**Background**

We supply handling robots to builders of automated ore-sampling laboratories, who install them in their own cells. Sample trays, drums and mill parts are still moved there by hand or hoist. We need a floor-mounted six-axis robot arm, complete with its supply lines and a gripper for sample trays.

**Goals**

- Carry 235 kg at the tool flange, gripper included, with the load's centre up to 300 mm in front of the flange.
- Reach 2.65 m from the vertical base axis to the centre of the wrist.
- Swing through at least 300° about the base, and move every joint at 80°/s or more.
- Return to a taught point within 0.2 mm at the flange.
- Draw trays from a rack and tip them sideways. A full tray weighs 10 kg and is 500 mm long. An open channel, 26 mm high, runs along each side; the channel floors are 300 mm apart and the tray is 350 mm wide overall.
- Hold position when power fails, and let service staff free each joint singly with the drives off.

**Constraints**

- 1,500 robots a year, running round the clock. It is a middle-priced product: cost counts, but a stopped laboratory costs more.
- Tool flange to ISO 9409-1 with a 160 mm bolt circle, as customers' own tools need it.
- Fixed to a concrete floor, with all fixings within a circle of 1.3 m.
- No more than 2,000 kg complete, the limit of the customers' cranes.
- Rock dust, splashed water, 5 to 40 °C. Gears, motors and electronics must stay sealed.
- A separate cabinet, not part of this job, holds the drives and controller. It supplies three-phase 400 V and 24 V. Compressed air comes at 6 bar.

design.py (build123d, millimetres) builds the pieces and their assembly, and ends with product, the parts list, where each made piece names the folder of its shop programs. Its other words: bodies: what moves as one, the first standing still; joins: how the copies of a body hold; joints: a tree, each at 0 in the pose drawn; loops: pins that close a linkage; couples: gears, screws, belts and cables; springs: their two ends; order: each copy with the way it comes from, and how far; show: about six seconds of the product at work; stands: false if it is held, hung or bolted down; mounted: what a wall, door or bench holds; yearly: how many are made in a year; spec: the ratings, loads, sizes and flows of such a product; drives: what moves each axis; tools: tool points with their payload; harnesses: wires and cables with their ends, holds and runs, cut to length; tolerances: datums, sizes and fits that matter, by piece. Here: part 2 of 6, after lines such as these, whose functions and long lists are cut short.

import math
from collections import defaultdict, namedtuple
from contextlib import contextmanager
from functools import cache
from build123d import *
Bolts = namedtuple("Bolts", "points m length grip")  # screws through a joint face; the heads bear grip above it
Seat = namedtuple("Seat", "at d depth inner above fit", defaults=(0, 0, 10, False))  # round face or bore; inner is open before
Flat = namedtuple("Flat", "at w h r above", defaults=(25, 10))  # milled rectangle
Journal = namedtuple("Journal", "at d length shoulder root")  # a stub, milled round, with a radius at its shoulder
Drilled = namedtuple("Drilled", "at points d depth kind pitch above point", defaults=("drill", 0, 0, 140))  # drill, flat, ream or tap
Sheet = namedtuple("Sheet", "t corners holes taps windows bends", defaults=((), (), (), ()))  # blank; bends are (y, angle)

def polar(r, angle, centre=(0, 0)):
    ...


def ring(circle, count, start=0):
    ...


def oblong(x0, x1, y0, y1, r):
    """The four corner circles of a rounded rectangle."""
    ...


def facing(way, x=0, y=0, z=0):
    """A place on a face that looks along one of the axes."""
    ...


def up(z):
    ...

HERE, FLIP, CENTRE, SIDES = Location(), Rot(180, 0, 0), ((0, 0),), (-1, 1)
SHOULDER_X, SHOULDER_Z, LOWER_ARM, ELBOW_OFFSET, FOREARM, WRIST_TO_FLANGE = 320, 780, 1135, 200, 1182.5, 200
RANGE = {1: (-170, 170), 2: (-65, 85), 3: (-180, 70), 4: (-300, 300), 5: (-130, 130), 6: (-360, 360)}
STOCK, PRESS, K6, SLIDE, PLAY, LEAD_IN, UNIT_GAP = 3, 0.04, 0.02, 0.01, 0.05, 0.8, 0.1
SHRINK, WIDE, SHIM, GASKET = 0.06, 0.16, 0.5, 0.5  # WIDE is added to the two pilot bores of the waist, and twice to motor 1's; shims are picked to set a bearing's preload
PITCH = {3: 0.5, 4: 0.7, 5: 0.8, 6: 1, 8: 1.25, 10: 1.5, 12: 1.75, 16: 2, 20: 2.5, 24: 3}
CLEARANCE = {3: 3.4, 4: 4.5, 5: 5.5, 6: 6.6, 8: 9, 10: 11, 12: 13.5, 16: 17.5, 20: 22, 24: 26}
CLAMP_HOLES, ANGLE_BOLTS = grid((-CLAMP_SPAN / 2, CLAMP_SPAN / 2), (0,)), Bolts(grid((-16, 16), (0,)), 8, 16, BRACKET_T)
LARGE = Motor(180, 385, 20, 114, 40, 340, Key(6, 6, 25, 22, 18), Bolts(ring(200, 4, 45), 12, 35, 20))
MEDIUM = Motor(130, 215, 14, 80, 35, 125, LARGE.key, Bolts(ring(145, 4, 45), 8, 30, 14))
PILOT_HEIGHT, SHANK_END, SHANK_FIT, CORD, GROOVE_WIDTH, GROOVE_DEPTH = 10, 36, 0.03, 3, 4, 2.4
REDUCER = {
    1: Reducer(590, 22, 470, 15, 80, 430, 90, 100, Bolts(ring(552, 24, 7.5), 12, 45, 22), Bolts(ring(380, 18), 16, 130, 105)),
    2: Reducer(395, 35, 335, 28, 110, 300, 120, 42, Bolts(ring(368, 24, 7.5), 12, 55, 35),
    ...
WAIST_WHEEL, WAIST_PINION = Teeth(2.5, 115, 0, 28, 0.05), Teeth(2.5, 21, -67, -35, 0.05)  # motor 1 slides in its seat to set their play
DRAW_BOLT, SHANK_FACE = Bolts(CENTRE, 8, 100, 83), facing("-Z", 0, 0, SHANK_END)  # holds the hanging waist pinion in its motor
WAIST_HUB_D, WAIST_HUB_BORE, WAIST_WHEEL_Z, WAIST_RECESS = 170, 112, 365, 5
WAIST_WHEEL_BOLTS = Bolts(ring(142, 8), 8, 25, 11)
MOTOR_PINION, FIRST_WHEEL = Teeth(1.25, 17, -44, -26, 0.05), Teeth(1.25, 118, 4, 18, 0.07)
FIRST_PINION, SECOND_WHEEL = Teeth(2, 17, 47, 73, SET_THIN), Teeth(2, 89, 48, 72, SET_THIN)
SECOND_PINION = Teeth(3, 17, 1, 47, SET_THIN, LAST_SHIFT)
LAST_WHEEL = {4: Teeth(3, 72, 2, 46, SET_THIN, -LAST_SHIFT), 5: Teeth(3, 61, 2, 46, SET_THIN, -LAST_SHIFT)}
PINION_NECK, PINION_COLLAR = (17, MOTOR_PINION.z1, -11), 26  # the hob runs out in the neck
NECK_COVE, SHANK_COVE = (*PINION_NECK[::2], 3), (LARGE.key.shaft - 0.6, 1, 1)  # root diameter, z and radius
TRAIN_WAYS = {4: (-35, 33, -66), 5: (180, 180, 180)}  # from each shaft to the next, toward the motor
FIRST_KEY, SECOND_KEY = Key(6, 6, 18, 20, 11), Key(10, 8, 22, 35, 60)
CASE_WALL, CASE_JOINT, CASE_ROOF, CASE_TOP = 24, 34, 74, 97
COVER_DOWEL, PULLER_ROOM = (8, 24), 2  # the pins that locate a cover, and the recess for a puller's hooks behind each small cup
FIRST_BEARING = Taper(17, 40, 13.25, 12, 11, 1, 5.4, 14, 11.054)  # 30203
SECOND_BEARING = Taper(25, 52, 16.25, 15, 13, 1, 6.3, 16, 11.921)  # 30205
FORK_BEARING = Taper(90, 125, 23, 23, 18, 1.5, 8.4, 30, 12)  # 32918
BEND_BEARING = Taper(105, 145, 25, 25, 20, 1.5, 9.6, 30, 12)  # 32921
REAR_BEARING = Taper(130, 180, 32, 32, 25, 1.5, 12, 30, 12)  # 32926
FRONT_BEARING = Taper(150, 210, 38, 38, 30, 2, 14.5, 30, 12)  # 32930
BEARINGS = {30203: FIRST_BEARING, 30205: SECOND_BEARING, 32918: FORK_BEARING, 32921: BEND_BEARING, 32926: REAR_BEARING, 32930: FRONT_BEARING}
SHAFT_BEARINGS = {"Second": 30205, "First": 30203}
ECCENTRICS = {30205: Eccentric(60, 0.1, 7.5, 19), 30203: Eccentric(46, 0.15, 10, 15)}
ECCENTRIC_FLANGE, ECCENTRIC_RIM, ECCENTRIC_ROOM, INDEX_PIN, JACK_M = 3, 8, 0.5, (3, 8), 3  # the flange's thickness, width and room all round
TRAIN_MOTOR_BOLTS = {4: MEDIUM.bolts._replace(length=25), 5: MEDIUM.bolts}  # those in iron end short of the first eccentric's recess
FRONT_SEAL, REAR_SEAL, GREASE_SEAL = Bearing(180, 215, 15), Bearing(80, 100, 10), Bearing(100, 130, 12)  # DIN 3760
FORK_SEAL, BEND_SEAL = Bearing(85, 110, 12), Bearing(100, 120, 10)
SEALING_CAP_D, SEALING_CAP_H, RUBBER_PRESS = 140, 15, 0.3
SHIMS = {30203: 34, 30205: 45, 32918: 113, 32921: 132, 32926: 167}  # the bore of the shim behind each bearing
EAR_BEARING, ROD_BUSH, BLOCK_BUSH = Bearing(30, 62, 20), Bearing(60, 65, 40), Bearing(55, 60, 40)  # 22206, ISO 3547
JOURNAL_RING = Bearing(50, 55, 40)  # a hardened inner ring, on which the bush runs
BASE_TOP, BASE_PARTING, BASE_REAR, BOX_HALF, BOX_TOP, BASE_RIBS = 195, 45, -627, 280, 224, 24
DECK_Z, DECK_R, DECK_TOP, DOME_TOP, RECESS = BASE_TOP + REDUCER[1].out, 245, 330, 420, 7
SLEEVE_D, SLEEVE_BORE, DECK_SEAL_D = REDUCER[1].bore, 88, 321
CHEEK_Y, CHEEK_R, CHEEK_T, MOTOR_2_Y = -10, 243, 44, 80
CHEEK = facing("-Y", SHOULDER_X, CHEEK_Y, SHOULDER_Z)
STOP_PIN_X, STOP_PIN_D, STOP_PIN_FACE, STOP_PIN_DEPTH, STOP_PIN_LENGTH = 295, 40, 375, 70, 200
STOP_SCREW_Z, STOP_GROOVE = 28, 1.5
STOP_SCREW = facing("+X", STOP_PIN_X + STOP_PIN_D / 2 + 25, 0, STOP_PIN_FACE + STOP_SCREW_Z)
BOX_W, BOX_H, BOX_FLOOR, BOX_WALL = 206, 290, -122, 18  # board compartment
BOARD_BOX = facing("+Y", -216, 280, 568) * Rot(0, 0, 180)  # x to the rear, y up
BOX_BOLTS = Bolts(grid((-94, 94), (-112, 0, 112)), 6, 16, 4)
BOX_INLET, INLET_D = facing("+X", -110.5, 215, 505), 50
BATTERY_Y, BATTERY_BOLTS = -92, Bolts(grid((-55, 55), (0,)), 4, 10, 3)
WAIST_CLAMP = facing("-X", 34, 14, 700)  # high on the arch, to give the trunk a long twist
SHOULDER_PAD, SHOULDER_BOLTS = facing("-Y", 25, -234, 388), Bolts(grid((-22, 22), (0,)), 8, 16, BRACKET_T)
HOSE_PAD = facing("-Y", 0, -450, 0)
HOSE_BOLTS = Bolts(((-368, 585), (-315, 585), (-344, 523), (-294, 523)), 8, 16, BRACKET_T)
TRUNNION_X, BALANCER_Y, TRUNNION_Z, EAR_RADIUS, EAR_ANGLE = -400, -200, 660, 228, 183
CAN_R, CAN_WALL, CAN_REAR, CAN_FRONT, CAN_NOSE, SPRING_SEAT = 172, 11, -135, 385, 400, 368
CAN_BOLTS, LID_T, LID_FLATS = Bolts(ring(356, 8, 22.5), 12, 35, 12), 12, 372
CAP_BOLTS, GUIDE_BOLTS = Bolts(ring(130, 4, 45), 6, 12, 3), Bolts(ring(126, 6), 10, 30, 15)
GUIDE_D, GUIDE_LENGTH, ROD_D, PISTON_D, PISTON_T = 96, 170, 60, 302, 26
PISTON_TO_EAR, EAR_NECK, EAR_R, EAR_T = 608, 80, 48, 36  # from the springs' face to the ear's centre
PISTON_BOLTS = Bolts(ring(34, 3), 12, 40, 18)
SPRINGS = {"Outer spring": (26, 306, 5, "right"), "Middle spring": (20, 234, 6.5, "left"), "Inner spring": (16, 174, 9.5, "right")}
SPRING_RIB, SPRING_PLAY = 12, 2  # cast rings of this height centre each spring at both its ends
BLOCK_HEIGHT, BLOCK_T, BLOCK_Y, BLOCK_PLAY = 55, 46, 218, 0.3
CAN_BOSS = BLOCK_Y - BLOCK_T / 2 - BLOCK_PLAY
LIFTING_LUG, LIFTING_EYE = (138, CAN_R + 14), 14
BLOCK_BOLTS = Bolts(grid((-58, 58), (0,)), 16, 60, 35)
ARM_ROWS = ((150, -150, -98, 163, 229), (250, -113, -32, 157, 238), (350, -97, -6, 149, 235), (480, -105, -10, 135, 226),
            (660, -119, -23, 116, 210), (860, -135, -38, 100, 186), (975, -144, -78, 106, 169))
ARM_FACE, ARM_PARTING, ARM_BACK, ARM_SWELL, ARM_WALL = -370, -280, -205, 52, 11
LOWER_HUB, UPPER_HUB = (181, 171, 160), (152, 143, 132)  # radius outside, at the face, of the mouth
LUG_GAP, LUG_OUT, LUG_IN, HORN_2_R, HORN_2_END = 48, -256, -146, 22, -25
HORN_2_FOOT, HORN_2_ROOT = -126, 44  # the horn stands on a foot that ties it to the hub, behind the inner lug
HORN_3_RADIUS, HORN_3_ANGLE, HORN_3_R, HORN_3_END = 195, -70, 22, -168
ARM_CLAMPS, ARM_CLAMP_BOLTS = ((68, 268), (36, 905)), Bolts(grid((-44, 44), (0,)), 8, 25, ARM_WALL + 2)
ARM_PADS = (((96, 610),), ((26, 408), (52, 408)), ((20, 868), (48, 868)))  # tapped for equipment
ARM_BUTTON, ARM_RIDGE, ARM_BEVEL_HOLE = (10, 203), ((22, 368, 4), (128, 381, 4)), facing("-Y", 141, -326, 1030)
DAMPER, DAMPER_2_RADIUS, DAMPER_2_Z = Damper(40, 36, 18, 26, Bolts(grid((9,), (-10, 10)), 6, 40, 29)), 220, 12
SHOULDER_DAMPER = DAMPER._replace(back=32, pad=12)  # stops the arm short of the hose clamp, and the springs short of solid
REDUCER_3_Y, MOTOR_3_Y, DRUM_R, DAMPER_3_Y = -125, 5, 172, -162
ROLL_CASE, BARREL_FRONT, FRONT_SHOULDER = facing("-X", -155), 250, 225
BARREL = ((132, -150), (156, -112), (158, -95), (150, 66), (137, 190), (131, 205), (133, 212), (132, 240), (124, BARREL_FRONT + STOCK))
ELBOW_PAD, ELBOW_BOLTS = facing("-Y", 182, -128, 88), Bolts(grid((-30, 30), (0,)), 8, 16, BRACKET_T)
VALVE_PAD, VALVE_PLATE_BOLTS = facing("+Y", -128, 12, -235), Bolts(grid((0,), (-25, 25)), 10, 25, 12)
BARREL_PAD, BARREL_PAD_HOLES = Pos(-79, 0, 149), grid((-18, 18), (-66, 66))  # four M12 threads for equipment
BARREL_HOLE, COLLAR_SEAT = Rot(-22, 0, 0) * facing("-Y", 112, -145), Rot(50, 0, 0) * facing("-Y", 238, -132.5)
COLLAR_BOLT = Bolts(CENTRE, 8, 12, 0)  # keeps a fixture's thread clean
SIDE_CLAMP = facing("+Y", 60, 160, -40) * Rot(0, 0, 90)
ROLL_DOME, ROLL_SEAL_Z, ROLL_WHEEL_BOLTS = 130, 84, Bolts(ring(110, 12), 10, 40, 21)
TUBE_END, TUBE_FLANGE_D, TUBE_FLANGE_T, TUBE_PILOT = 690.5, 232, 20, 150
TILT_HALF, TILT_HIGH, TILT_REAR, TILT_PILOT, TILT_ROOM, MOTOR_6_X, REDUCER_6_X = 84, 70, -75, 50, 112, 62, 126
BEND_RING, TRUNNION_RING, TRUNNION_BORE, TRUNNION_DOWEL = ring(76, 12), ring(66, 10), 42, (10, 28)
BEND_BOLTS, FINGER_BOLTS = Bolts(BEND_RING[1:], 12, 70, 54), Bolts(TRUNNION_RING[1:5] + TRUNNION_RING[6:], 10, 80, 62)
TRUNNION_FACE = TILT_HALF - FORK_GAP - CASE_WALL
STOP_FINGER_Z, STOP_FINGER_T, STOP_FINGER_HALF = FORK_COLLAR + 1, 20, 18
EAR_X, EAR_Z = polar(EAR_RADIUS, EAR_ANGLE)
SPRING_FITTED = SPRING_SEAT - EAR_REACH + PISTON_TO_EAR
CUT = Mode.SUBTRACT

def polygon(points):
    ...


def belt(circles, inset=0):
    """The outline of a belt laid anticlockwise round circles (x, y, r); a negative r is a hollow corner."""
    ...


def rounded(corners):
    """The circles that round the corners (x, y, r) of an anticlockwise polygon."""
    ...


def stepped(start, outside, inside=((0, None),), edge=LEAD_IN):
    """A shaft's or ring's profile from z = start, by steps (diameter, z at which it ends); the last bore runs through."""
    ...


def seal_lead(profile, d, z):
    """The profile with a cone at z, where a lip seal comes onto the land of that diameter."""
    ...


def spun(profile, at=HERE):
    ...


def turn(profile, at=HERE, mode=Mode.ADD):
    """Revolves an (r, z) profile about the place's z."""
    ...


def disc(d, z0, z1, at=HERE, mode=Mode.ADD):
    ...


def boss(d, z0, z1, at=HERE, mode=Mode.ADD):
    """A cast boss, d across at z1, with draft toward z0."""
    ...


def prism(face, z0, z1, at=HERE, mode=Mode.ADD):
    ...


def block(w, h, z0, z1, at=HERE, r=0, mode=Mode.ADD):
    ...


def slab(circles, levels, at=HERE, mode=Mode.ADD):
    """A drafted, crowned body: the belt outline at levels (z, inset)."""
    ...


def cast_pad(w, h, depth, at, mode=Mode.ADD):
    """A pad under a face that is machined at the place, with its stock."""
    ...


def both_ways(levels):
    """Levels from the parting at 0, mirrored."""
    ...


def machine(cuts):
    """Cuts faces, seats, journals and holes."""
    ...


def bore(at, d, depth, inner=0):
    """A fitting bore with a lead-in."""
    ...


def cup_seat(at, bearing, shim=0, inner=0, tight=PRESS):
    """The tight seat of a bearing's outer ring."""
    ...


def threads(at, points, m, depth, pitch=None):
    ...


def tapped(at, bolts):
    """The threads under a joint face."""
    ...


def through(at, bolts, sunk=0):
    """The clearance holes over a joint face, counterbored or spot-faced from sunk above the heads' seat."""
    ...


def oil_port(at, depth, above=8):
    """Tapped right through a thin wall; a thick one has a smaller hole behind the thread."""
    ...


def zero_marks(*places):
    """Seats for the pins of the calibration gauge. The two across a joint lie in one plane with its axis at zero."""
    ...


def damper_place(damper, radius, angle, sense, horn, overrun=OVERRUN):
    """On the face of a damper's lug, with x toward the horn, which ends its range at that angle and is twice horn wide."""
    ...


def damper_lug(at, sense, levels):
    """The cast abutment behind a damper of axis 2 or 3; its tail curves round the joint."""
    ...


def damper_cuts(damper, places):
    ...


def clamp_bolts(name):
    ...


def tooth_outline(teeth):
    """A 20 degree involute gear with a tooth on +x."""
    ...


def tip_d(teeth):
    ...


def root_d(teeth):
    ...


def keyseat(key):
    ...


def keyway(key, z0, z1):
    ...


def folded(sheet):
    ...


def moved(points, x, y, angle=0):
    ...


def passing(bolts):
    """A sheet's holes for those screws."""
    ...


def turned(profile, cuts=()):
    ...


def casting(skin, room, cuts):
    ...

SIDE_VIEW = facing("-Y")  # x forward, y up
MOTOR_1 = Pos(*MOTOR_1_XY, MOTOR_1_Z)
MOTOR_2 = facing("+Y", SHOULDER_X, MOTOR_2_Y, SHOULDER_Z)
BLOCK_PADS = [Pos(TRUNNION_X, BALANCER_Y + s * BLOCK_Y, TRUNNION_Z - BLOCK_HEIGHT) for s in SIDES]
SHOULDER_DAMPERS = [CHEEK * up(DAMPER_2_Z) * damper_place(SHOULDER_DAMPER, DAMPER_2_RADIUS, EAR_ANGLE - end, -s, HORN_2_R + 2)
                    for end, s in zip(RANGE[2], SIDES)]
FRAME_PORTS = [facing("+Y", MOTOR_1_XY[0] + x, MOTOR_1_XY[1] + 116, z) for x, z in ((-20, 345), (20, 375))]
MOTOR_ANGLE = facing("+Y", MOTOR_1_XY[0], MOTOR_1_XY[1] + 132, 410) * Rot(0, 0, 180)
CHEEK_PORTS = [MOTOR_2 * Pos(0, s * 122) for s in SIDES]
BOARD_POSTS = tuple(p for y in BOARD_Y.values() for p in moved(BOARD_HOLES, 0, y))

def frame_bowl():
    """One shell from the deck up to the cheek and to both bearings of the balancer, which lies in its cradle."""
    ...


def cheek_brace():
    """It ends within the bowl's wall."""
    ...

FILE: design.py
@cache
def frame_skin():
    bowl, brace, back = frame_bowl(), cheek_brace(), CHEEK_Y - MOTOR_2_Y - STOCK
    with BuildPart() as skin:
        add(bowl)
        turn([(0, back), (140, back), (205, -CHEEK_T), (CHEEK_R - 9, -CHEEK_T), (CHEEK_R - 1, 9 - CHEEK_T), (CHEEK_R, CHEEK_Y), (CHEEK_R - 1, STOCK),
              (0, STOCK)], CHEEK)
        add(brace)
        slab(oblong(-BOX_W / 2, BOX_W / 2, -BOX_H / 2, BOX_H / 2, 30), ((-145, 18), (-142, 9), (-133, 1), (-118, -3), (STOCK, 0)), BOARD_BOX)
        for at, s in zip(SHOULDER_DAMPERS, SIDES):
            damper_lug(at, -s, ((-44, 5), (CHEEK_Y - DAMPER_2_Z, 0), (SHOULDER_DAMPER.h - 4, 2), (SHOULDER_DAMPER.h, 5)))
        turn([(0, -STOCK), (36, -STOCK), (38, STOP_PIN_DEPTH), (34, STOP_PIN_DEPTH + 10), (24, STOP_PIN_DEPTH + 14), (0, STOP_PIN_DEPTH + 14)],
             Pos(STOP_PIN_X, 0, STOP_PIN_FACE))
        boss(26, -25, 0, STOP_SCREW)
        cast_pad(76, 34, 58, SHOULDER_PAD)
        cast_pad(58, 28, 20, MOTOR_ANGLE)
        slab(oblong(-32, 32, -15, 15, 12), ((-62, -4), (0, 0)), WAIST_CLAMP)
        for port in FRAME_PORTS:
            boss(32, -30, STOCK, port)
        for x, z in HOSE_BOLTS.points:
            boss(24, -20, STOCK, HOSE_PAD * Pos(x, z))
    return skin.part


@cache
def frame_room():
    """The oil rooms of axes 1 and 2 and the board compartment."""
    with BuildPart() as room:
        turn([(0, 255), (153, 255), (153, 396), (146, 402), (SLEEVE_D / 2 - 10, 402), (SLEEVE_D / 2 - 10, 440), (0, 440)])
        turn([(0, -100), (66, -100), (74, -92), (74, -38), (53, -26), (53, 20), (0, 20)], MOTOR_1)
        turn([(0, -110), (53, -110), (53, -64), (80, -54), (135, -52), (155, -36), (163, -27), (163, 20), (0, 20)], CHEEK)
        slab(oblong(-BOX_W / 2, BOX_W / 2, -BOX_H / 2, BOX_H / 2, 30), ((BOX_FLOOR - 10, BOX_WALL), (20, BOX_WALL - 1)), BOARD_BOX)
        add([spun([(0, -12), (8, -12), (6, STOCK), (0, STOCK)], BOARD_BOX * Pos(x, y, BOX_FLOOR))
             for x, y in BOARD_POSTS + moved(BATTERY_BOLTS.points, 0, BATTERY_Y)], mode=CUT)
        disc(INLET_D, -30, 12, BOX_INLET)
    return room.part


DECK = facing("-Z", 0, 0, DECK_Z)
SLEEVE_TOP = DOME_TOP - 5
MOTOR_2_PILOT = bore(MOTOR_2, LARGE.pilot, 30, 104)  # bored in line with the seat of reducer 2, whose input gear the motor carries
FRAME_CUTS = [
    Seat(DECK * up(RECESS), 2 * DECK_R + 4, inner=304), bore(DECK * up(RECESS), REDUCER[1].out_d + WIDE, RECESS, 304),
    Seat(DECK, DECK_SEAL_D, GROOVE_DEPTH, 304, 0.5),
    tapped(DECK, REDUCER[1].out_bolts), bore(facing("-Z", 0, 0, 402), SLEEVE_D, SLEEVE_TOP - 402, SLEEVE_D - 22),
    Seat(facing("-Z", STOP_PIN_X, 0, STOP_PIN_FACE), 56, above=36),
    bore(facing("-Z", STOP_PIN_X, 0, STOP_PIN_FACE), STOP_PIN_D, STOP_PIN_DEPTH),
    Seat(CHEEK, REDUCER[2].flange_d + 4, inner=324), bore(CHEEK, REDUCER[2].body, REDUCER[2].rear + 2, 310),
    tapped(CHEEK, REDUCER[2].case_bolts),
    *damper_cuts(SHOULDER_DAMPER, SHOULDER_DAMPERS),
    Flat(SHOULDER_PAD * Pos(0, 9), 120, 54), tapped(SHOULDER_PAD, SHOULDER_BOLTS),
    Flat(HOSE_PAD * Pos(-331, 554), 120, 106), tapped(HOSE_PAD, HOSE_BOLTS),
    Seat(MOTOR_2, 296, inner=104), MOTOR_2_PILOT, tapped(MOTOR_2, LARGE.bolts),
    *[cut for port in CHEEK_PORTS for cut in oil_port(port, 45)[1:]],
    *[cut for port in FRAME_PORTS for cut in oil_port(port, 54)], Flat(MOTOR_ANGLE, 66, 34, 10), tapped(MOTOR_ANGLE, ANGLE_BOLTS),
    Flat(BOARD_BOX, BOX_W + 14, BOX_H + 6), tapped(BOARD_BOX, BOX_BOLTS),
    Drilled(BOARD_BOX * up(BOX_FLOOR), BOARD_POSTS + moved(BATTERY_BOLTS.points, 0, BATTERY_Y), 16, 0, "flat", above=5),
    threads(BOARD_BOX * up(BOX_FLOOR), BOARD_POSTS, 3, 8), tapped(BOARD_BOX * Pos(0, BATTERY_Y, BOX_FLOOR), BATTERY_BOLTS),
    Flat(MOTOR_1, LARGE.side + 6, LARGE.side + 6), bore(MOTOR_1, LARGE.pilot + 2 * WIDE, 30, 104), tapped(MOTOR_1, LARGE.bolts),
    *[cut for at in BLOCK_PADS for cut in (Flat(at * Pos(-12, 0), 176, 106), tapped(at, BLOCK_BOLTS))],
    threads(STOP_SCREW, CENTRE, 10, 29),
]
SHOULDER_MARK = Rot(0, 0, 30)
FRAME_MARKS = zero_marks(facing("-X", -DECK_R - 3, 0, 290), CHEEK * SHOULDER_MARK * facing("+X", CHEEK_R, 0, CHEEK_Y))
FRAME_TAPS = [tapped(WAIST_CLAMP, clamp_bolts("Trunk clamp"))]


def make_frame():
    return casting(frame_skin(), frame_room(), FRAME_CUTS + FRAME_MARKS + FRAME_TAPS)


STOP_PIN_PROFILE = stepped(0, ((STOP_PIN_D - PLAY, STOP_PIN_LENGTH),), edge=1.5)
STOP_PIN_GROOVE = STOP_PIN_D - 2 * STOP_GROOVE, *[STOP_PIN_DEPTH - STOP_SCREW_Z + s * 5.5 for s in SIDES]


def groove(root, z0, z1):
    turn(stepped(z0, ((root + 10, z1),), ((root, None),), 0), mode=CUT)


def make_stop_pin():
    """Takes up an overrun by bending, and is then replaced. Its screw sits in the groove."""
    with BuildPart() as pin:
        turn(STOP_PIN_PROFILE)
        groove(*STOP_PIN_GROOVE)
    return pin.part


SLEEVE_FOOT = BASE_TOP
SLEEVE_PROFILE = stepped(0, ((SLEEVE_D - PLAY, SLEEVE_TOP - SLEEVE_FOOT - 0.3),), ((SLEEVE_BORE, None),))
SLEEVE_GROOVES = 12, SLEEVE_TOP - SLEEVE_FOOT - 6


def seal_groove(d, z):
    """For an O-ring of 3 mm cord on a spigot of that diameter."""
    groove(d - 2 * GROOVE_DEPTH, z - GROOVE_WIDTH / 2, z + GROOVE_WIDTH / 2)


def make_cable_sleeve():
    """Keeps the oil of axis 1 from the cables."""
    with BuildPart() as sleeve:
        turn(SLEEVE_PROFILE)
        for z in SLEEVE_GROOVES:
            seal_groove(SLEEVE_D, z)
    return sleeve.part


# ---------------------------------------------------------------- lower arm

ARM_FOOT = facing("-Y", 0, CHEEK_Y - REDUCER[2].out, 0)
ARM_HEAD = facing("-Y", 0, REDUCER_3_Y - REDUCER[3].out, LOWER_ARM)
ARM_FRONT, EAR_LUG = facing("-Y", 0, ARM_FACE, 0), facing("-Y", EAR_X, LUG_OUT, EAR_Z)
EAR_PIN_D, EAR_PIN_M = 36, 20


def arm_swell(z):
    """The arm deepens toward the shoulder."""
    return ARM_SWELL * (1 - z / LOWER_ARM)


def arm_outline(y, flat, inset, swelling=False):
    """The arm's outline at y, between the full one (flat = 0) and that of its flat face (flat = 1)."""
    low, high = (hub[0] + flat * (hub[1] - hub[0]) - min(inset, 7) for hub in (LOWER_HUB, UPPER_HUB))
    foot, head = [polar(low, a) for a in (165, 255, 345)], [polar(high, a, (0, LOWER_ARM)) for a in (0, 95, 190)]
    front = [(full + flat * (edge - full) - inset, z) for z, _, _, edge, full in ARM_ROWS]
    rear = [(full + flat * (edge - full) + inset, z) for z, full, edge, _, _ in ARM_ROWS[::-1]]
    flanks = [Edge.make_spline([Vector(p) for p in points], [Vector(polar(1, a + 90)) for a in ends],
                               parameters=[abs(z - heights[0]) for z in heights])
              for points, ends, heights in (([foot[2], *front, head[0]], (345, 0), [-50, *(z for _, z in front), LOWER_ARM]),
                                            ([head[2], *rear, foot[0]], (190, 165), [LOWER_ARM - 20, *(z for _, z in rear), 35]))]
    face = Face(Wire([Edge.make_three_point_arc(*foot), flanks[0], Edge.make_three_point_arc(*head), flanks[1]]))
    lean = math.degrees(math.atan(ARM_SWELL / LOWER_ARM)) * swelling
    return facing("-Y", 0, y + ARM_SWELL * swelling) * Rot(lean, 0, 0) * face


@cache
def arm_skin():
    with BuildPart() as skin:
        loft([arm_outline(ARM_FACE, 1, 0), arm_outline(ARM_FACE + 3, 0.88, 0), arm_outline(ARM_FACE + 56, 0.12, 0),
              arm_outline(ARM_FACE + 72, 0, 0.5), arm_outline(ARM_PARTING, 0, 0), arm_outline(ARM_BACK - 34, 0, 2, True),
              arm_outline(ARM_BACK - 16, 0.02, 10, True), arm_outline(ARM_BACK - 6, 0.1, 28, True)], ruled=True)
        turn([(0, -RECESS - STOCK), (166, -RECESS - STOCK), (171, -3), (173, 60), (0, 60)], ARM_FOOT)
        turn([(0, -RECESS - STOCK), (138, -RECESS - STOCK), (142, -4), (143, 25), (0, 25)], ARM_HEAD)
        slab(((EAR_X, EAR_Z, EAR_R), (-100, -35, 50), (-62, 235, 45)),  # its lower flank clears the rod with the damper fully squeezed
             ((-LUG_IN, 8), (8 - LUG_IN, 2), (-LUG_OUT - 4, 0), (STOCK - LUG_OUT, 6)), SIDE_VIEW)
        slab(((EAR_X, EAR_Z, EAR_R), (-100, -35, 50), (-110, 85, 45)), ((10 - LUG_IN, 2.5), (-HORN_2_FOOT, 3.5)), SIDE_VIEW)
        turn([(0, HORN_2_FOOT), (HORN_2_ROOT, HORN_2_FOOT), (HORN_2_ROOT - 3, HORN_2_FOOT + 3), (HORN_2_ROOT - 6, HORN_2_FOOT + 9),
              (HORN_2_R + 2, -64), (HORN_2_R, HORN_2_END), (0, HORN_2_END)], facing("+Y", EAR_X, 0, EAR_Z))
        x, z = polar(HORN_3_RADIUS, HORN_3_ANGLE, (0, LOWER_ARM))
        boss(2 * HORN_3_R - 2, ARM_BACK - 8, HORN_3_END, facing("+Y", x, 0, z))
        for x, z in ARM_CLAMPS:
            for point in moved(ARM_CLAMP_BOLTS.points, x, z):
                boss(26, -6, 2 + STOCK, ARM_FRONT * Pos(*point))
        for points in ARM_PADS:
            slab(((points[0][0] - 2, points[0][1], 15), (points[-1][0] + 2, points[-1][1], 15)), ((-6, -4), (5, 2)), ARM_FRONT)
        turn([(0, -3), (20, -3), (14, 3), (0, 3)], ARM_FRONT * Pos(*ARM_BUTTON))
        slab(ARM_RIDGE, ((-2, -2), (2, 2)), ARM_FRONT)
    return skin.part


@cache
def arm_room():
    """Both hubs, the cable way between them, and the slot for the balancer's ear."""
    def section(z, rear, flat_rear, flat_front, front, floor):
        face, side = ARM_FACE + ARM_WALL, ARM_FACE + 80
        corners = ((flat_rear, face, 20), (flat_front, face, 20), (front - ARM_WALL - 2, side, 20), (front - ARM_WALL - 4, floor, 22),
                   (rear + ARM_WALL + 4, floor, 22), (rear + ARM_WALL + 2, side, 20))
        return up(z) * belt(rounded(corners))

    rows = [(*row, ARM_BACK - 7 - ARM_WALL + arm_swell(row[0])) for row in ARM_ROWS[1:-1]]
    rows = [(70, -105, -40, 90, 135, -182), (170, -110, -35, 140, 205, -182), *rows, (960, -120, -45, 98, 150, -246),
            (1075, -105, -45, 70, 110, -252)]
    slot = polygon(((-300, -150), (-100, -150), (-160, 80), (-160, 160), (-300, 160))) - Face(Wire.make_circle(EAR_RADIUS - EAR_R - 4))
    with BuildPart() as room:
        loft([section(*row) for row in rows], ruled=True)
        for at, (_, _, mouth), floor in ((ARM_FOOT, LOWER_HUB, REDUCER[2].out_bolts.grip), (ARM_HEAD, UPPER_HUB, REDUCER[3].out_bolts.grip)):
            face = at.position.Y - ARM_FACE
            turn([(0, floor - 10), (mouth - 65, floor - 10), (mouth - 50, floor + STOCK), (mouth - 7, floor + STOCK),
                  (mouth - 3, floor + 9), (mouth, face), (mouth + 1, face + 25), (0, face + 25)], at)
        prism(slot, -BALANCER_Y - LUG_GAP / 2, -BALANCER_Y + LUG_GAP / 2, SIDE_VIEW)
    return room.part

ARM_CUTS = [
    *[cut for at, reducer in ((ARM_FOOT, REDUCER[2]), (ARM_HEAD, REDUCER[3])) for cut in (
        Seat(at * FLIP * up(RECESS), reducer.out_d + 36), bore(at * FLIP * up(RECESS), reducer.out_d, RECESS),
        *through(at, reducer.out_bolts, 6))],
    Seat(EAR_LUG, 54, above=6), bore(EAR_LUG, EAR_PIN_D, BALANCER_Y - LUG_GAP / 2 - LUG_OUT + 2),
    Seat(EAR_LUG * up(LUG_OUT - BALANCER_Y - LUG_GAP / 2), EAR_BEARING.bore, 24, 0, 0, True),
    threads(EAR_LUG * up(LUG_OUT - BALANCER_Y - LUG_GAP / 2 - 24), CENTRE, EAR_PIN_M, 32),
    *[cut for x, z in ARM_CLAMPS for cut in through(ARM_FRONT * Pos(x, z, -ARM_WALL), ARM_CLAMP_BOLTS, 5)],
    threads(ARM_FRONT * up(5), sum(ARM_PADS, ()), 8, 11),
    Drilled(ARM_BEVEL_HOLE, CENTRE, 15, 0, "flat", above=36), threads(ARM_BEVEL_HOLE, CENTRE, 8, 11),
]
ARM_MARKS = zero_marks(ARM_FOOT * SHOULDER_MARK * facing("+X", 171.5, 0, 8), facing("-X", 2 - UPPER_HUB[0], -248, LOWER_ARM))


def make_lower_arm():
    return casting(arm_skin(), arm_room(), ARM_CUTS + ARM_MARKS)


# ---------------------------------------------------------------- balancer

ALONG = facing("+X")
CAN_SIDES = [facing(way, 0, s * CAN_BOSS) for way, s in zip(("-Y", "+Y"), SIDES)]
LID_CORNERS = tuple((x, y, 40) for x, y in ring(LID_FLATS / math.cos(math.pi / 8), 8, 22.5))


@cache
def can_skin():
    with BuildPart() as skin:
        turn([(0, CAN_REAR + 5), (CAN_R, CAN_REAR + 5), (CAN_R, CAN_FRONT - 14), (CAN_R - 3, CAN_FRONT - 5), (CAN_R - 12, CAN_FRONT - 1),
              (140, CAN_FRONT), (132, CAN_NOSE - 4), (84, CAN_NOSE - 2), (80, CAN_NOSE + STOCK), (0, CAN_NOSE + STOCK)], ALONG)
        slab(rounded(LID_CORNERS), ((CAN_REAR - STOCK, 0), (CAN_REAR + 36, 0), (CAN_REAR + 62, 28)), ALONG)
        for side in CAN_SIDES:
            boss(88, -36, STOCK, side)
            boss(JOURNAL_RING.bore + 2 * STOCK, 0, BLOCK_T + STOCK, side)
        x, z = LIFTING_LUG
        slab(((x - 26, CAN_R - 5, 5), (x + 26, CAN_R - 5, 5), (x, z, 17)), both_ways(((0, 0), (6, 0.3), (8, 2))), SIDE_VIEW)
    return skin.part


def spring_ribs():
    """The (r, height) profile of a spring seat, from outside: a ring between each two springs, and the flank of the spigot in the last."""
    feet = [r for wire, outside, *_ in SPRINGS.values() for r in (outside / 2 + SPRING_PLAY, outside / 2 - wire - SPRING_PLAY)][1:]
    return [point for k, r in enumerate(feet) for point in (((r + 0.5, SPRING_RIB), (r, 0)) if k % 2 else ((r, 0), (r - 0.5, SPRING_RIB)))]


def round_ribs(piece):
    fillet([edge for edge in piece.edges().filter_by(GeomType.CIRCLE) if any(math.isclose(edge.radius, r) for r, _ in spring_ribs())], SPRING_PLAY)


@cache
def can_room():
    inside = CAN_R - CAN_WALL
    with BuildPart() as room:
        turn([(0, CAN_REAR - 30), (inside, CAN_REAR - 30), (inside, SPRING_SEAT - 30), (inside - 6, SPRING_SEAT),
              *[(r, SPRING_SEAT - h) for r, h in spring_ribs()], (62, SPRING_SEAT - SPRING_RIB), (61, SPRING_SEAT), (GUIDE_D / 2 - 4, SPRING_SEAT),
              (GUIDE_D / 2 - 4, CAN_NOSE + 30), (0, CAN_NOSE + 30)], ALONG)
        round_ribs(room)
        for side in CAN_SIDES:  # the trunnions are cored out from within, so that they freeze sound
            turn([(0, -40), (20, -40), (9, 0), (6, 20), (0, 20)], side)
    return room.part


CAN_LID, CAN_MOUTH = facing("-X", CAN_REAR), facing("+X", CAN_NOSE)
CAN_CUTS = [
    Seat(CAN_LID, 410, inner=316), tapped(CAN_LID, CAN_BOLTS),
    Seat(CAN_MOUTH, 170, inner=86), bore(CAN_MOUTH, GUIDE_D, CAN_NOSE - SPRING_SEAT + 1, 86), tapped(CAN_MOUTH, GUIDE_BOLTS),
    *[cut for side in CAN_SIDES for cut in (Seat(side * up(BLOCK_T), 60), Journal(side, JOURNAL_RING.bore + PRESS, BLOCK_T, 96, 1))],
]
CAN_EYE = [Drilled(SIDE_VIEW * up(8), (LIFTING_LUG,), LIFTING_EYE, 17)]


def make_balancer_housing():
    return casting(can_skin(), can_room(), CAN_CUTS + CAN_EYE)


BALANCER_LID = Sheet(LID_T, LID_CORNERS, (passing(CAN_BOLTS), (CENTRE, 90)), ((CAP_BOLTS.points, CAP_BOLTS.m),))
BALANCER_CAP = Sheet(3, tuple((x, y, 60) for x, y in ring(165, 8, 22.5)), (passing(CAP_BOLTS),))


def make_balancer_lid():
    return folded(BALANCER_LID)


def make_balancer_cap():
    return folded(BALANCER_CAP)


# The inside of the balancer
GUIDE_PROFILE = stepped(-GUIDE_LENGTH, ((GUIDE_D - 10, -34), (GUIDE_D - PLAY, 0), (150, GUIDE_BOLTS.grip)),
                        ((ROD_BUSH.od, ROD_BUSH.width - GUIDE_LENGTH), (ROD_D + 2, GUIDE_BOLTS.grip - ROD_BUSH.width), (ROD_BUSH.od, None)), 0.5)
GUIDE_CUTS = through(HERE, GUIDE_BOLTS)
ROD_START, ROD_END, ROD_M, ROD_THREAD = 6, PISTON_TO_EAR - EAR_NECK, 24, 32
ROD_R, ROD_TIP, ROD_EDGE, ROD_BEVEL = (ROD_D - PLAY) / 2, ROD_END + ROD_THREAD, 1.5, 6  # the bevel clears the lugs with the arm fully back
ROD_PROFILE = [(ROD_R - ROD_EDGE, ROD_START), (ROD_R, ROD_START + ROD_EDGE), (ROD_R, ROD_END - ROD_BEVEL), (ROD_R - ROD_BEVEL, ROD_END),
               (ROD_M / 2, ROD_END), (ROD_M / 2, ROD_TIP - ROD_EDGE), (ROD_M / 2 - ROD_EDGE, ROD_TIP), (0, ROD_TIP), (0, ROD_START)]
ROD_CUTS = [tapped(facing("-Z", 0, 0, ROD_START), PISTON_BOLTS)]
PISTON_PROFILE = [(0, -15), (30, -15), (33, -PISTON_T), (70, -PISTON_T), (PISTON_D / 2 - 0.5, -14), (PISTON_D / 2, 0), *spring_ribs(),
                  (45, 20), (ROD_D / 2 - STOCK, 20), (ROD_D / 2 - STOCK - 1, ROD_START + STOCK), (0, ROD_START + STOCK)]
PISTON_CUTS = [bore(up(20), ROD_D, 20 - ROD_START), *through(facing("-Z", 0, 0, ROD_START), PISTON_BOLTS, 5)]


def thread_relief(m, z0, z1):
    groove(m - 1.5 * PITCH[m], z0, z1)


def make_rod_guide():
    return turned(GUIDE_PROFILE, GUIDE_CUTS)


def make_balancer_rod():
    with BuildPart() as rod:
        turn(ROD_PROFILE)
        thread_relief(ROD_M, ROD_END, ROD_END + 2 * PITCH[ROD_M])
        machine(ROD_CUTS)
    return rod.part


def piston_skin():
    with BuildPart() as skin:
        turn(PISTON_PROFILE)
        round_ribs(skin)
    return skin.part


def make_piston():
    return casting(piston_skin(), None, PISTON_CUTS)


def make_spring(name):
    wire, outside, *_ = SPRINGS[name]
    return turned(stepped(0, ((outside, SPRING_FITTED),), ((outside - 2 * wire, None),), 0))


def make_outer_spring():
    return make_spring("Outer spring")


def make_middle_spring():
    return make_spring("Middle spring")


def make_inner_spring():
    return make_spring("Inner spring")


def eye_skin(outline, thickness, hole):
    """A flat casting that is parted in its middle, with a cast hole."""
    with BuildPart() as skin:
        slab(outline, both_ways(((0, 0), (thickness / 2 + STOCK, 0.7))), up(thickness / 2))
        turn([(0, -30), (hole / 2 + 1, -30), (hole / 2, 0), (hole / 2 + 1, 30), (0, 30)], up(thickness / 2), CUT)
    return skin.part


EAR_BLANK = ((0, 0, EAR_R), (-60, 36, -14), (-EAR_NECK, 18, STOCK), (-EAR_NECK, -18, STOCK), (-60, -36, -14)), EAR_T, 48
EAR_END = facing("-X", -EAR_NECK, 0, EAR_T / 2)
EAR_CUTS = [Flat(Pos(-17, 0, EAR_T), 150, 110, 20), Flat(Pos(-17, 0) * FLIP, 150, 110, 20), Seat(up(EAR_T), EAR_BEARING.od - 6, EAR_T + 0.5, 46, 0),
            bore(up(EAR_T), EAR_BEARING.od - PRESS, (EAR_T + EAR_BEARING.width) / 2, 55), Seat(EAR_END, 62), threads(EAR_END, CENTRE, ROD_M, ROD_THREAD + 5)]


def make_link_ear():
    return casting(eye_skin(*EAR_BLANK), None, EAR_CUTS)


EAR_SHOULDER = LUG_OUT - BALANCER_Y + EAR_BEARING.width / 2
EAR_PIN_STEP = LUG_OUT - BALANCER_Y - LUG_GAP / 2 - 22
EAR_PIN_PROFILE = stepped(EAR_PIN_STEP - 28, ((EAR_PIN_M, EAR_PIN_STEP), (EAR_BEARING.bore - K6, EAR_SHOULDER), (EAR_PIN_D - PLAY, 0), (48, 14)))
EAR_PIN_CUTS = [Flat(Pos(s * 33, 0, 4), 30, 60, 10, 11) for s in SIDES]  # spanner flats


def make_ear_pin():
    with BuildPart() as pin:
        turn(EAR_PIN_PROFILE)
        thread_relief(EAR_PIN_M, EAR_PIN_STEP - 2 * PITCH[EAR_PIN_M], EAR_PIN_STEP)
        machine(EAR_PIN_CUTS)
    return pin.part


BLOCK_FOOT = facing("+Y", 0, -BLOCK_HEIGHT, BLOCK_T / 2)
BLOCK_BLANK = ((0, 0, 42), (-57, -6, -12), (-71, -21, STOCK), (-71, -BLOCK_HEIGHT, STOCK), (71, -BLOCK_HEIGHT, STOCK), (71, -21, STOCK),
               (57, -6, -12)), BLOCK_T, BLOCK_BUSH.od - 8
BLOCK_CUTS = [Flat(Pos(0, -8, BLOCK_T), 170, 120, 20), Flat(Pos(0, -8) * FLIP, 170, 120, 20), bore(up(BLOCK_T), BLOCK_BUSH.od, BLOCK_T + 0.5, 50),
              Flat(BLOCK_FOOT * FLIP, 260, 60), *through(BLOCK_FOOT, BLOCK_BOLTS, 14)]


def make_bearing_block():
    return casting(eye_skin(*BLOCK_BLANK), None, BLOCK_CUTS)


# ---------------------------------------------------------------- gears

ROOF = up(CASE_ROOF) * FLIP


def train(axis):
    """The centres of the second shaft, the first shaft and the motor, in the gear case."""
    centres = [(0, 0)]
    for (wheel, pinion), way in zip(stages(axis), TRAIN_WAYS[axis]):
        centres.append(polar(wheel.module * (wheel.count + pinion.count) / 2, way, centres[-1]))
    return centres[1:]


def stages(axis):
    return (LAST_WHEEL[axis], SECOND_PINION), (SECOND_WHEEL, FIRST_PINION), (FIRST_WHEEL, MOTOR_PINION)


def motor_seat(case, axis):
    return case * Pos(*train(axis)[2], -CASE_WALL) * FLIP


def eccentric_places(axis, case, level):
    """The mouths of both eccentrics' seats, by bearing. At its middle hole an eccentric's throw lies along x, square to the line
    of the mesh that it sets, so that turning it closes or opens that mesh."""
    return {number: case * Pos(*centre) * Rot(0, 0, toward + 90) * Pos(-ECCENTRICS[number].throw, 0) * level
            for number, centre, toward in zip(SHAFT_BEARINGS.values(), train(axis), TRAIN_WAYS[axis])}


def index_point(number, angle=0):
    return polar((ECCENTRICS[number].od + ECCENTRIC_RIM) / 2, angle)


def shaft_seats(axis, case, level, shim=0, tight=PRESS):
    """The seats of both eccentrics in floor or roof, each with room for the flange, a recess behind it and a hole for its pin."""
    cuts, sunk = [], ECCENTRIC_FLANGE + ECCENTRIC_ROOM
    for number, at in eccentric_places(axis, case, level).items():
        od, depth = ECCENTRICS[number].od, BEARINGS[number].width + shim
        cuts += [Seat(at, od + 2 * (ECCENTRIC_RIM + ECCENTRIC_ROOM), sunk, above=1), bore(at * up(-sunk), od - tight, depth - sunk),
                 Seat(at * up(-depth), SHIMS[number], PULLER_ROOM, above=0.5),
                 Drilled(at * up(-sunk), (index_point(number),), INDEX_PIN[0], INDEX_PIN[1] - ECCENTRIC_FLANGE + 2, "ream")]
    return cuts


def dowel_holes(at, points, turned_over=HERE):
    return [Drilled(at * Pos(*point, CASE_JOINT) * turned_over, CENTRE, COVER_DOWEL[0], COVER_DOWEL[1] / 2 + 2, "ream") for point in points]


def case_cuts(case, axis, bolts, dowels):
    """The seats of both shafts and of the motor in the floor of a gear case, and the holes in its rim."""
    return [*shaft_seats(axis, case, HERE),
            tapped(case * up(CASE_JOINT), bolts), *dowel_holes(case, dowels), tapped(motor_seat(case, axis), TRAIN_MOTOR_BOLTS[axis]),
            Flat(motor_seat(case, axis), MEDIUM.side + 4, MEDIUM.side + 4, 25, 6),
            bore(motor_seat(case, axis), MEDIUM.pilot, CASE_WALL + 1, MEDIUM.pilot - 10)]


def cover_cuts(axis, dowels):
    """A cover lies metal to metal on its case, with flange sealant; its dowel holes and seats are cut in one set-up.
    Its eccentrics slide in H7 seats, so that it lifts off them when they are turned or the shims are changed."""
    return [*shaft_seats(axis, HERE, ROOF, SHIM, -SLIDE), *dowel_holes(HERE, dowels, FLIP)]


def bearing_bosses(axis):
    for number, centre in zip(SHAFT_BEARINGS.values(), train(axis)):
        boss(ECCENTRICS[number].od + 26, CASE_TOP, CASE_ROOF, Pos(*centre), CUT)


PINION_SHANK = LARGE.key.shaft + SHANK_FIT, SHANK_END
WAIST_PINION_PROFILE = stepped(WAIST_PINION.z0, ((tip_d(WAIST_PINION), WAIST_PINION.z1), (LARGE.shaft - 2, 0), PINION_SHANK), edge=0.4)
# At peak torque the overhung teeth bend the shank with 77 MPa and the neck with 106.
MOTOR_PINION_PROFILE = stepped(MOTOR_PINION.z0, ((tip_d(MOTOR_PINION), PINION_NECK[2]), (PINION_COLLAR, 0), PINION_SHANK), edge=0.4)
WAIST_PINION_CUTS = through(SHANK_FACE, DRAW_BOLT, SHANK_END - WAIST_PINION.z0 - DRAW_BOLT.grip)
WAIST_WHEEL_PROFILE = stepped(0, ((tip_d(WAIST_WHEEL), WAIST_WHEEL.z1),),
                              ((WAIST_HUB_D, WAIST_RECESS), (WAIST_HUB_BORE, WAIST_RECESS + WAIST_WHEEL_BOLTS.grip), (250, None)), 0.4)
WAIST_WHEEL_CUTS = through(up(WAIST_RECESS), WAIST_WHEEL_BOLTS)
FIRST_HUB_D, FIRST_HUB_END = 30, 22  # the lower cone bears on the first wheel's hub, and that on the shaft's collar
FIRST_SHOULDER_D = 26  # under the upper cone
FIRST_SHAFT_PROFILE = stepped(-12, ((FIRST_BEARING.bore + K6, 0.5), (FIRST_KEY.shaft + PRESS, FIRST_HUB_END), (27, FIRST_PINION.z0),
                                    (tip_d(FIRST_PINION), FIRST_PINION.z1), (FIRST_SHOULDER_D, CASE_ROOF),
                                    (FIRST_BEARING.bore + K6, CASE_ROOF + 12)), edge=0.4)
SECOND_SHAFT_PROFILE = stepped(-15, ((SECOND_BEARING.bore + K6, 0), (33, SECOND_PINION.z0), (tip_d(SECOND_PINION), SECOND_PINION.z1),
                                     (42, SECOND_WHEEL.z0), (SECOND_KEY.shaft + SHRINK, CASE_ROOF), (SECOND_BEARING.bore + K6, CASE_ROOF + 15)), edge=0.4)
FIRST_WHEEL_PROFILE = stepped(0, ((FIRST_HUB_D, 2), (36, FIRST_WHEEL.z0), (tip_d(FIRST_WHEEL), FIRST_WHEEL.z1), (36, FIRST_HUB_END)),
                              ((FIRST_KEY.shaft, None),), 0.4)
SECOND_WHEEL_PROFILE = stepped(SECOND_WHEEL.z0, ((tip_d(SECOND_WHEEL), SECOND_WHEEL.z1),), ((SECOND_KEY.shaft, None),), 0.4)
TUBE_BORE, ROLL_GROOVE = 90, -6
ROLL_HUB_END = ROLL_SEAL_Z + 18
ROLL_WHEEL_PROFILE = seal_lead(stepped(2 * ROLL_GROOVE, ((TUBE_BORE - PLAY, 0), (146, LAST_WHEEL[4].z0), (tip_d(LAST_WHEEL[4]), LAST_WHEEL[4].z1),
                                                         (REAR_SEAL.bore, ROLL_HUB_END)), ((66, None),), 0.4), REAR_SEAL.bore, ROLL_HUB_END)
ROLL_WHEEL_CUTS = through(HERE, ROLL_WHEEL_BOLTS, LAST_WHEEL[4].z1 - ROLL_WHEEL_BOLTS.grip)
BEND_STEPS, TRUNNION_STEPS = (((TILT_PILOT - PLAY, TRUNNION_FACE), (seal.bore, -bearing.width), (bearing.bore + K6, 0))
                              for bearing, seal in ((BEND_BEARING, BEND_SEAL), (FORK_BEARING, FORK_SEAL)))
BEND_TOP = TRUNNION_FACE + BEND_BOLTS.grip
BEND_WHEEL_PROFILE = seal_lead(stepped(TRUNNION_FACE - 5, (*BEND_STEPS, (118, LAST_WHEEL[5].z0), (tip_d(LAST_WHEEL[5]), LAST_WHEEL[5].z1)),
                                       ((30, BEND_TOP), (SEALING_CAP_D, None)), 0.4), BEND_SEAL.bore, TRUNNION_FACE)
CABLE_TRUNNION_PROFILE = seal_lead(seal_lead(stepped(TRUNNION_FACE - 5, (*TRUNNION_STEPS, (GREASE_SEAL.bore, STOP_FINGER_Z)), ((TRUNNION_BORE, None),)),
                                             FORK_SEAL.bore, TRUNNION_FACE), GREASE_SEAL.bore, STOP_FINGER_Z)
BEND_WHEEL_CUTS, CABLE_TRUNNION_CUTS = (
    [Drilled(up(top), bolts.points, CLEARANCE[bolts.m], top - TRUNNION_FACE + 0.5),
     Drilled(up(top), (dowel,), TRUNNION_DOWEL[0], top - TRUNNION_FACE + 2, "ream")]
    for top, bolts, dowel in ((BEND_TOP, BEND_BOLTS, BEND_RING[0]), (STOP_FINGER_Z, FINGER_BOLTS, TRUNNION_RING[0])))


def geared(profile, teeth, key=None, cuts=()):
    """A wheel with its keyway or screw holes, or a pinion with its keyseat."""
    rim = root_d(teeth) / 2 - 0.05
    with BuildPart() as gear:
        turn(profile)
        turn(stepped(teeth.z0, ((tip_d(teeth) + 2, teeth.z1),), ((2 * rim, None),), 0), mode=CUT)
        if key and min(r for r, _ in profile):
            keyway(key, teeth.z0 - 10, teeth.z1 + 10)
        elif key:
            keyseat(key)
        machine(cuts)
        prism(Face(tooth_outline(teeth), [Wire.make_circle(0.9 * rim)]), teeth.z0, teeth.z1)
    return gear.part


def cove(root, z, r):
    """A groove with a round floor, which eases a shoulder's corner."""
    revolve(Plane.XZ * belt(((root / 2 + r, z, r), (root + r, z, r))), Axis.Z, mode=CUT)


def make_waist_pinion():
    with BuildPart() as pinion:
        add(geared(WAIST_PINION_PROFILE, WAIST_PINION, LARGE.key, WAIST_PINION_CUTS))
        cove(*SHANK_COVE)
    return pinion.part


def make_waist_wheel():
    return geared(WAIST_WHEEL_PROFILE, WAIST_WHEEL, cuts=WAIST_WHEEL_CUTS)


def make_motor_pinion():
    with BuildPart() as pinion:
        add(geared(MOTOR_PINION_PROFILE, MOTOR_PINION, MEDIUM.key))
        groove(*PINION_NECK)
        cove(*NECK_COVE)
        cove(*SHANK_COVE)
    return pinion.part


def make_first_wheel():
    return geared(FIRST_WHEEL_PROFILE, FIRST_WHEEL, FIRST_KEY)


def make_first_pinion_shaft():
    return geared(FIRST_SHAFT_PROFILE, FIRST_PINION, FIRST_KEY)


def make_second_wheel():
    return geared(SECOND_WHEEL_PROFILE, SECOND_WHEEL, SECOND_KEY)


def make_second_pinion_shaft():
    return geared(SECOND_SHAFT_PROFILE, SECOND_PINION, SECOND_KEY)


def make_roll_wheel():
    with BuildPart() as wheel:
        add(geared(ROLL_WHEEL_PROFILE, LAST_WHEEL[4], cuts=ROLL_WHEEL_CUTS))
        seal_groove(TUBE_BORE, ROLL_GROOVE)
    return wheel.part


def make_bend_wheel():
    return geared(BEND_WHEEL_PROFILE, LAST_WHEEL[5], cuts=BEND_WHEEL_CUTS)


def make_cable_trunnion():
    return turned(CABLE_TRUNNION_PROFILE, CABLE_TRUNNION_CUTS)


def eccentric_profile(number):
    """As turned, before its bore is ground off centre."""
    od, bearing = ECCENTRICS[number].od, BEARINGS[number]
    return stepped(-bearing.width, ((od, -ECCENTRIC_FLANGE), (od + 2 * ECCENTRIC_RIM, 0)), ((bearing.od - 0.6, None),))


def eccentric_cuts(number):
    """An arc of index holes on its thin side, and two threads by which it is jacked out of its seat."""
    _, _, step, holes = ECCENTRICS[number]
    index = [index_point(number, step * (k - holes // 2)) for k in range(holes)]
    return [Drilled(HERE, index, CLEARANCE[INDEX_PIN[0]], ECCENTRIC_FLANGE + 0.4),
            threads(HERE, [index_point(number, s * 90) for s in SIDES], JACK_M, ECCENTRIC_FLANGE + 2 * PITCH[JACK_M])]


def eccentric(number):
    """Sets the backlash of a mesh. The two of a shaft are pinned by like holes, and so keep it parallel to its wheel's axis."""
    with BuildPart() as piece:
        turn(eccentric_profile(number))
        disc(BEARINGS[number].od - K6, -BEARINGS[number].width, 0, Pos(ECCENTRICS[number].throw, 0), CUT)
        machine(eccentric_cuts(number))
    return piece.part


def make_first_eccentric():
    return eccentric(SHAFT_BEARINGS["First"])


def make_second_eccentric():
    return eccentric(SHAFT_BEARINGS["Second"])


# ---------------------------------------------------------------- elbow housing

DRUM = facing("-Y", 0, REDUCER_3_Y, -ELBOW_OFFSET)
MOTOR_3 = facing("+Y", 0, MOTOR_3_Y, -ELBOW_OFFSET)
ELBOW_DAMPERS = [facing("-Y", 0, DAMPER_3_Y, -ELBOW_OFFSET) * damper_place(DAMPER, HORN_3_RADIUS, HORN_3_ANGLE + end, s, HORN_3_R + 1)
                 for end, s in zip(RANGE[3], SIDES)]
DRUM_PORTS = [MOTOR_3 * Pos(*point) for point in ((112, -10), (0, 112))]
ROLL_OUTLINE = ((0, 0, 138), (*train(4)[0], 116), (*train(4)[2], 88), (*train(4)[1], 101))
ROLL_RIM = 21
ROLL_SPANS = [[(a + b) / 2 for a, b in zip(ROLL_OUTLINE[0], lobe)] for lobe in ROLL_OUTLINE[1::2]]  # circles that touch the straight sides
ROLL_HOLES, ROLL_NOTCHES = (tuple(polar(lobe[2] - inset, angle, lobe) for lobe, angles in zip(
    (*ROLL_OUTLINE, *ROLL_SPANS), ((80, 125, 170, 215), (270,), (285, 355), (68,), (244,), (74,))) for angle in angles) for inset in (11, 6))
ROLL_BOLTS = Bolts(ROLL_HOLES, 8, 35, 20)
ROLL_DOWELS = [polar(lobe[2] - 11, angle, lobe) for lobe, angle in zip(ROLL_OUTLINE[1::2], (250, 42))]
ROLL_PORTS = [Pos(*point, CASE_TOP) for point in ((140, -142), (135, 50))]


@cache
def elbow_skin():
    with BuildPart() as skin:
        turn([(0, BARREL[0][1]), *BARREL, (0, BARREL[-1][1])], ALONG)
        slab(((-20, -ELBOW_OFFSET + 10, 120), (196, -85, 44)), both_ways(((0, 0), (16, 1), (22, 7))), SIDE_VIEW)
        turn([(0, STOCK), (DRUM_R - 2, STOCK), (DRUM_R, -60), (DRUM_R - 10, -85), (140, REDUCER_3_Y - MOTOR_3_Y - 6),
              (0, REDUCER_3_Y - MOTOR_3_Y - 6)], DRUM)
        slab(oblong(-145, 145, -97, 150, 30), ((STOCK, 0), (200, -5)), MOTOR_3, CUT)
        slab(ROLL_OUTLINE, ((-CASE_WALL - STOCK, 6), (-CASE_WALL + 8, 0), (CASE_JOINT + STOCK, 0)), ROLL_CASE)
        turn([(0, -52), (52, -52), (84, -CASE_WALL), (0, -CASE_WALL)], ROLL_CASE * Pos(78, -88))
        for at, s in zip(ELBOW_DAMPERS, SIDES):
            damper_lug(at, s, ((-45, -2), (DAMPER.h - 6, 1), (DAMPER.h - 2, 4)))
        slab(((192, -154, 32), (190, -70, 40), (110, -120, 50), (120, -250, 30)), ((85, 4), (92, 0), (118, 1), (124, 7)), SIDE_VIEW)
        slab(oblong(-32, 32, -30, 1, 6), both_ways(((0, 0), (76, 1.5), (80, 5))), BARREL_PAD * SIDE_VIEW)
        cast_pad(96, 36, 70, ELBOW_PAD)
        cast_pad(36, 84, 45, VALVE_PAD)
        cast_pad(70, 36, 32, SIDE_CLAMP)
    return skin.part

@cache
def elbow_room():
    """The barrel's hollow and the oil rooms of axes 3 and 4."""
    with BuildPart() as room:
        turn([(0, -170), (83, -170), (83, -112), (134, -92), (132, 60), (120, 160), (98, 178), (98, 275), (0, 275)], ALONG)
        block(600, 400, -200, -86, mode=CUT)
        turn([(0, -110), (95, -110), (137, -88), (140, -52), (DRUM_R + 7, -52), (DRUM_R + 7, 60), (0, 60)], DRUM, CUT)  # the wall between the two oils
        disc(146, -170, 275, ALONG)
        slab(ROLL_OUTLINE, ((0, ROLL_RIM + 2), (4, ROLL_RIM), (CASE_JOINT + 25, ROLL_RIM)), ROLL_CASE)
        disc(MEDIUM.pilot - 8, -30, 20, motor_seat(ROLL_CASE, 4))
        turn([(0, 25), (133, 25), (133, -34), (126, -40), (122, -78), (85, -94), (53, -104), (53, -155), (0, -155)], DRUM)
    return room.part


BARREL_MOUTH = facing("+X", BARREL_FRONT)
ELBOW_CUTS = [
    Seat(DRUM, REDUCER[3].flange_d + 7, inner=264, above=42), bore(DRUM, REDUCER[3].body, REDUCER[3].rear + 2, 250),
    tapped(DRUM, REDUCER[3].case_bolts),
    *damper_cuts(DAMPER, ELBOW_DAMPERS),
    Flat(ELBOW_PAD, 104, 42, 10), tapped(ELBOW_PAD, ELBOW_BOLTS),
    Flat(MOTOR_3, LARGE.side + 6, LARGE.side + 6, 25, 6), bore(MOTOR_3, LARGE.pilot, 30, 104), tapped(MOTOR_3, LARGE.bolts),
    *[cut for port in DRUM_PORTS for cut in oil_port(port, 58)],
    Flat(VALVE_PAD, 44, 92, 10), tapped(VALVE_PAD, VALVE_PLATE_BOLTS),
    Flat(SIDE_CLAMP, 78, 44, 10), tapped(SIDE_CLAMP, clamp_bolts("Branch clamp")),
    Flat(ROLL_CASE * Pos(92, -30, CASE_JOINT), 480, 356), cup_seat(ROLL_CASE, REAR_BEARING, SHIM, 164),
    *case_cuts(ROLL_CASE, 4, ROLL_BOLTS, ROLL_DOWELS),
    Seat(BARREL_MOUTH, 270, inner=194), bore(BARREL_MOUTH, FRONT_SEAL.od, FRONT_SEAL.width + 2, 194),
    bore(BARREL_MOUTH * up(-FRONT_SEAL.width - 2), FRONT_BEARING.od - PRESS,
         BARREL_FRONT - FRONT_SEAL.width - 2 - FRONT_SHOULDER + FRONT_BEARING.width, 194),
]
ELBOW_MARKS = zero_marks(DRUM * facing("-X", 1.5 - DRUM_R, 0, -12), facing("+Y", 232, 132.5))
ELBOW_TAPS = [threads(BARREL_PAD, BARREL_PAD_HOLES, 12, 16), threads(BARREL_HOLE, CENTRE, 8, 10), tapped(COLLAR_SEAT, COLLAR_BOLT)]


def make_elbow_housing():
    return casting(elbow_skin(), elbow_room(), ELBOW_CUTS + ELBOW_MARKS + ELBOW_TAPS)


def roll_cover_body(levels):
    """Levels (z, inset, radius round axis 4): the cover rises over the pinion shafts, and falls to the dome elsewhere."""
    loft([up(z) * belt(((0, 0, r + inset), *ROLL_OUTLINE[1:]), inset) for z, inset, r in levels], ruled=True)


@cache
def roll_cover_skin():
    with BuildPart() as skin:
        roll_cover_body(((CASE_JOINT - STOCK, 0, 138), (61, 1, 137), (72, 1.4, 132), (78, 1.6, 118), (CASE_TOP - 5, 5, 115), (CASE_TOP, 14, 106)))
        turn([(0, 65), (126, 65), (118, ROLL_DOME - 26), (106, ROLL_DOME - 11), (80, ROLL_DOME - 3), (50, ROLL_DOME),
              (0, ROLL_DOME)])
        for port in ROLL_PORTS:
            boss(32, -5, STOCK, port)
    return skin.part


@cache
def roll_cover_room():
    with BuildPart() as room:
        roll_cover_body(((CASE_JOINT - 10, ROLL_RIM - 1, 118), (60, ROLL_RIM, 116), (69, ROLL_RIM + 0.5, 104), (CASE_TOP - 14, ROLL_RIM + 1, 103),
                         (CASE_TOP - 8, ROLL_RIM + 7, 97)))
        turn([(0, 57), (108, 57), (105, ROLL_DOME - 28), (96, ROLL_DOME - 18), (0, ROLL_DOME - 10)])
        turn([(0, ROLL_SEAL_Z), (60, ROLL_SEAL_Z), (63, ROLL_DOME), (0, ROLL_DOME)], mode=CUT)
        bearing_bosses(4)
        for point in ROLL_NOTCHES:  # the walls round the screws' notches
            boss(32, CASE_TOP, CASE_JOINT + ROLL_BOLTS.grip - 6, Pos(*point), CUT)
        for port in ROLL_PORTS:
            boss(30, 0, -20, port, CUT)
        boss(86, ROLL_SEAL_Z - 5, ROLL_DOME + 5)
    return room.part


ROLL_COVER_CUTS = [
    Flat(Pos(92, -30, CASE_JOINT) * FLIP, 480, 356), *cover_cuts(4, ROLL_DOWELS),
    bore(up(ROLL_SEAL_Z) * FLIP, REAR_SEAL.od, REAR_SEAL.width + 1, 86),
    *[Seat(Pos(*point, CASE_JOINT + ROLL_BOLTS.grip), 24, above=50) for point in ROLL_NOTCHES], *through(up(CASE_JOINT), ROLL_BOLTS),
    *[cut for port in ROLL_PORTS for cut in oil_port(port, 24)],
]


def make_elbow_cover():
    return casting(roll_cover_skin(), roll_cover_room(), ROLL_COVER_CUTS)


# ---------------------------------------------------------------- forearm

TUBE_REAR, TUBE_NECK = ROLL_CASE.position.X, TUBE_END - TUBE_FLANGE_T
TUBE_SHANK = seal_lead(stepped(TUBE_REAR, ((REAR_BEARING.bore + K6, TUBE_REAR + 40), (136, FRONT_SHOULDER - 42),
                                           (FRONT_BEARING.bore + SHRINK, FRONT_SHOULDER), (170, FRONT_SHOULDER + 3), (FRONT_SEAL.bore, BARREL_FRONT + 4),
                                           (210, BARREL_FRONT + 5)))[:-2], FRONT_SEAL.bore, FRONT_SHOULDER + 3)
TUBE_COLLAR = ((92, TUBE_NECK - 14), (92, TUBE_NECK), (TUBE_FLANGE_D / 2 + 4, TUBE_NECK))
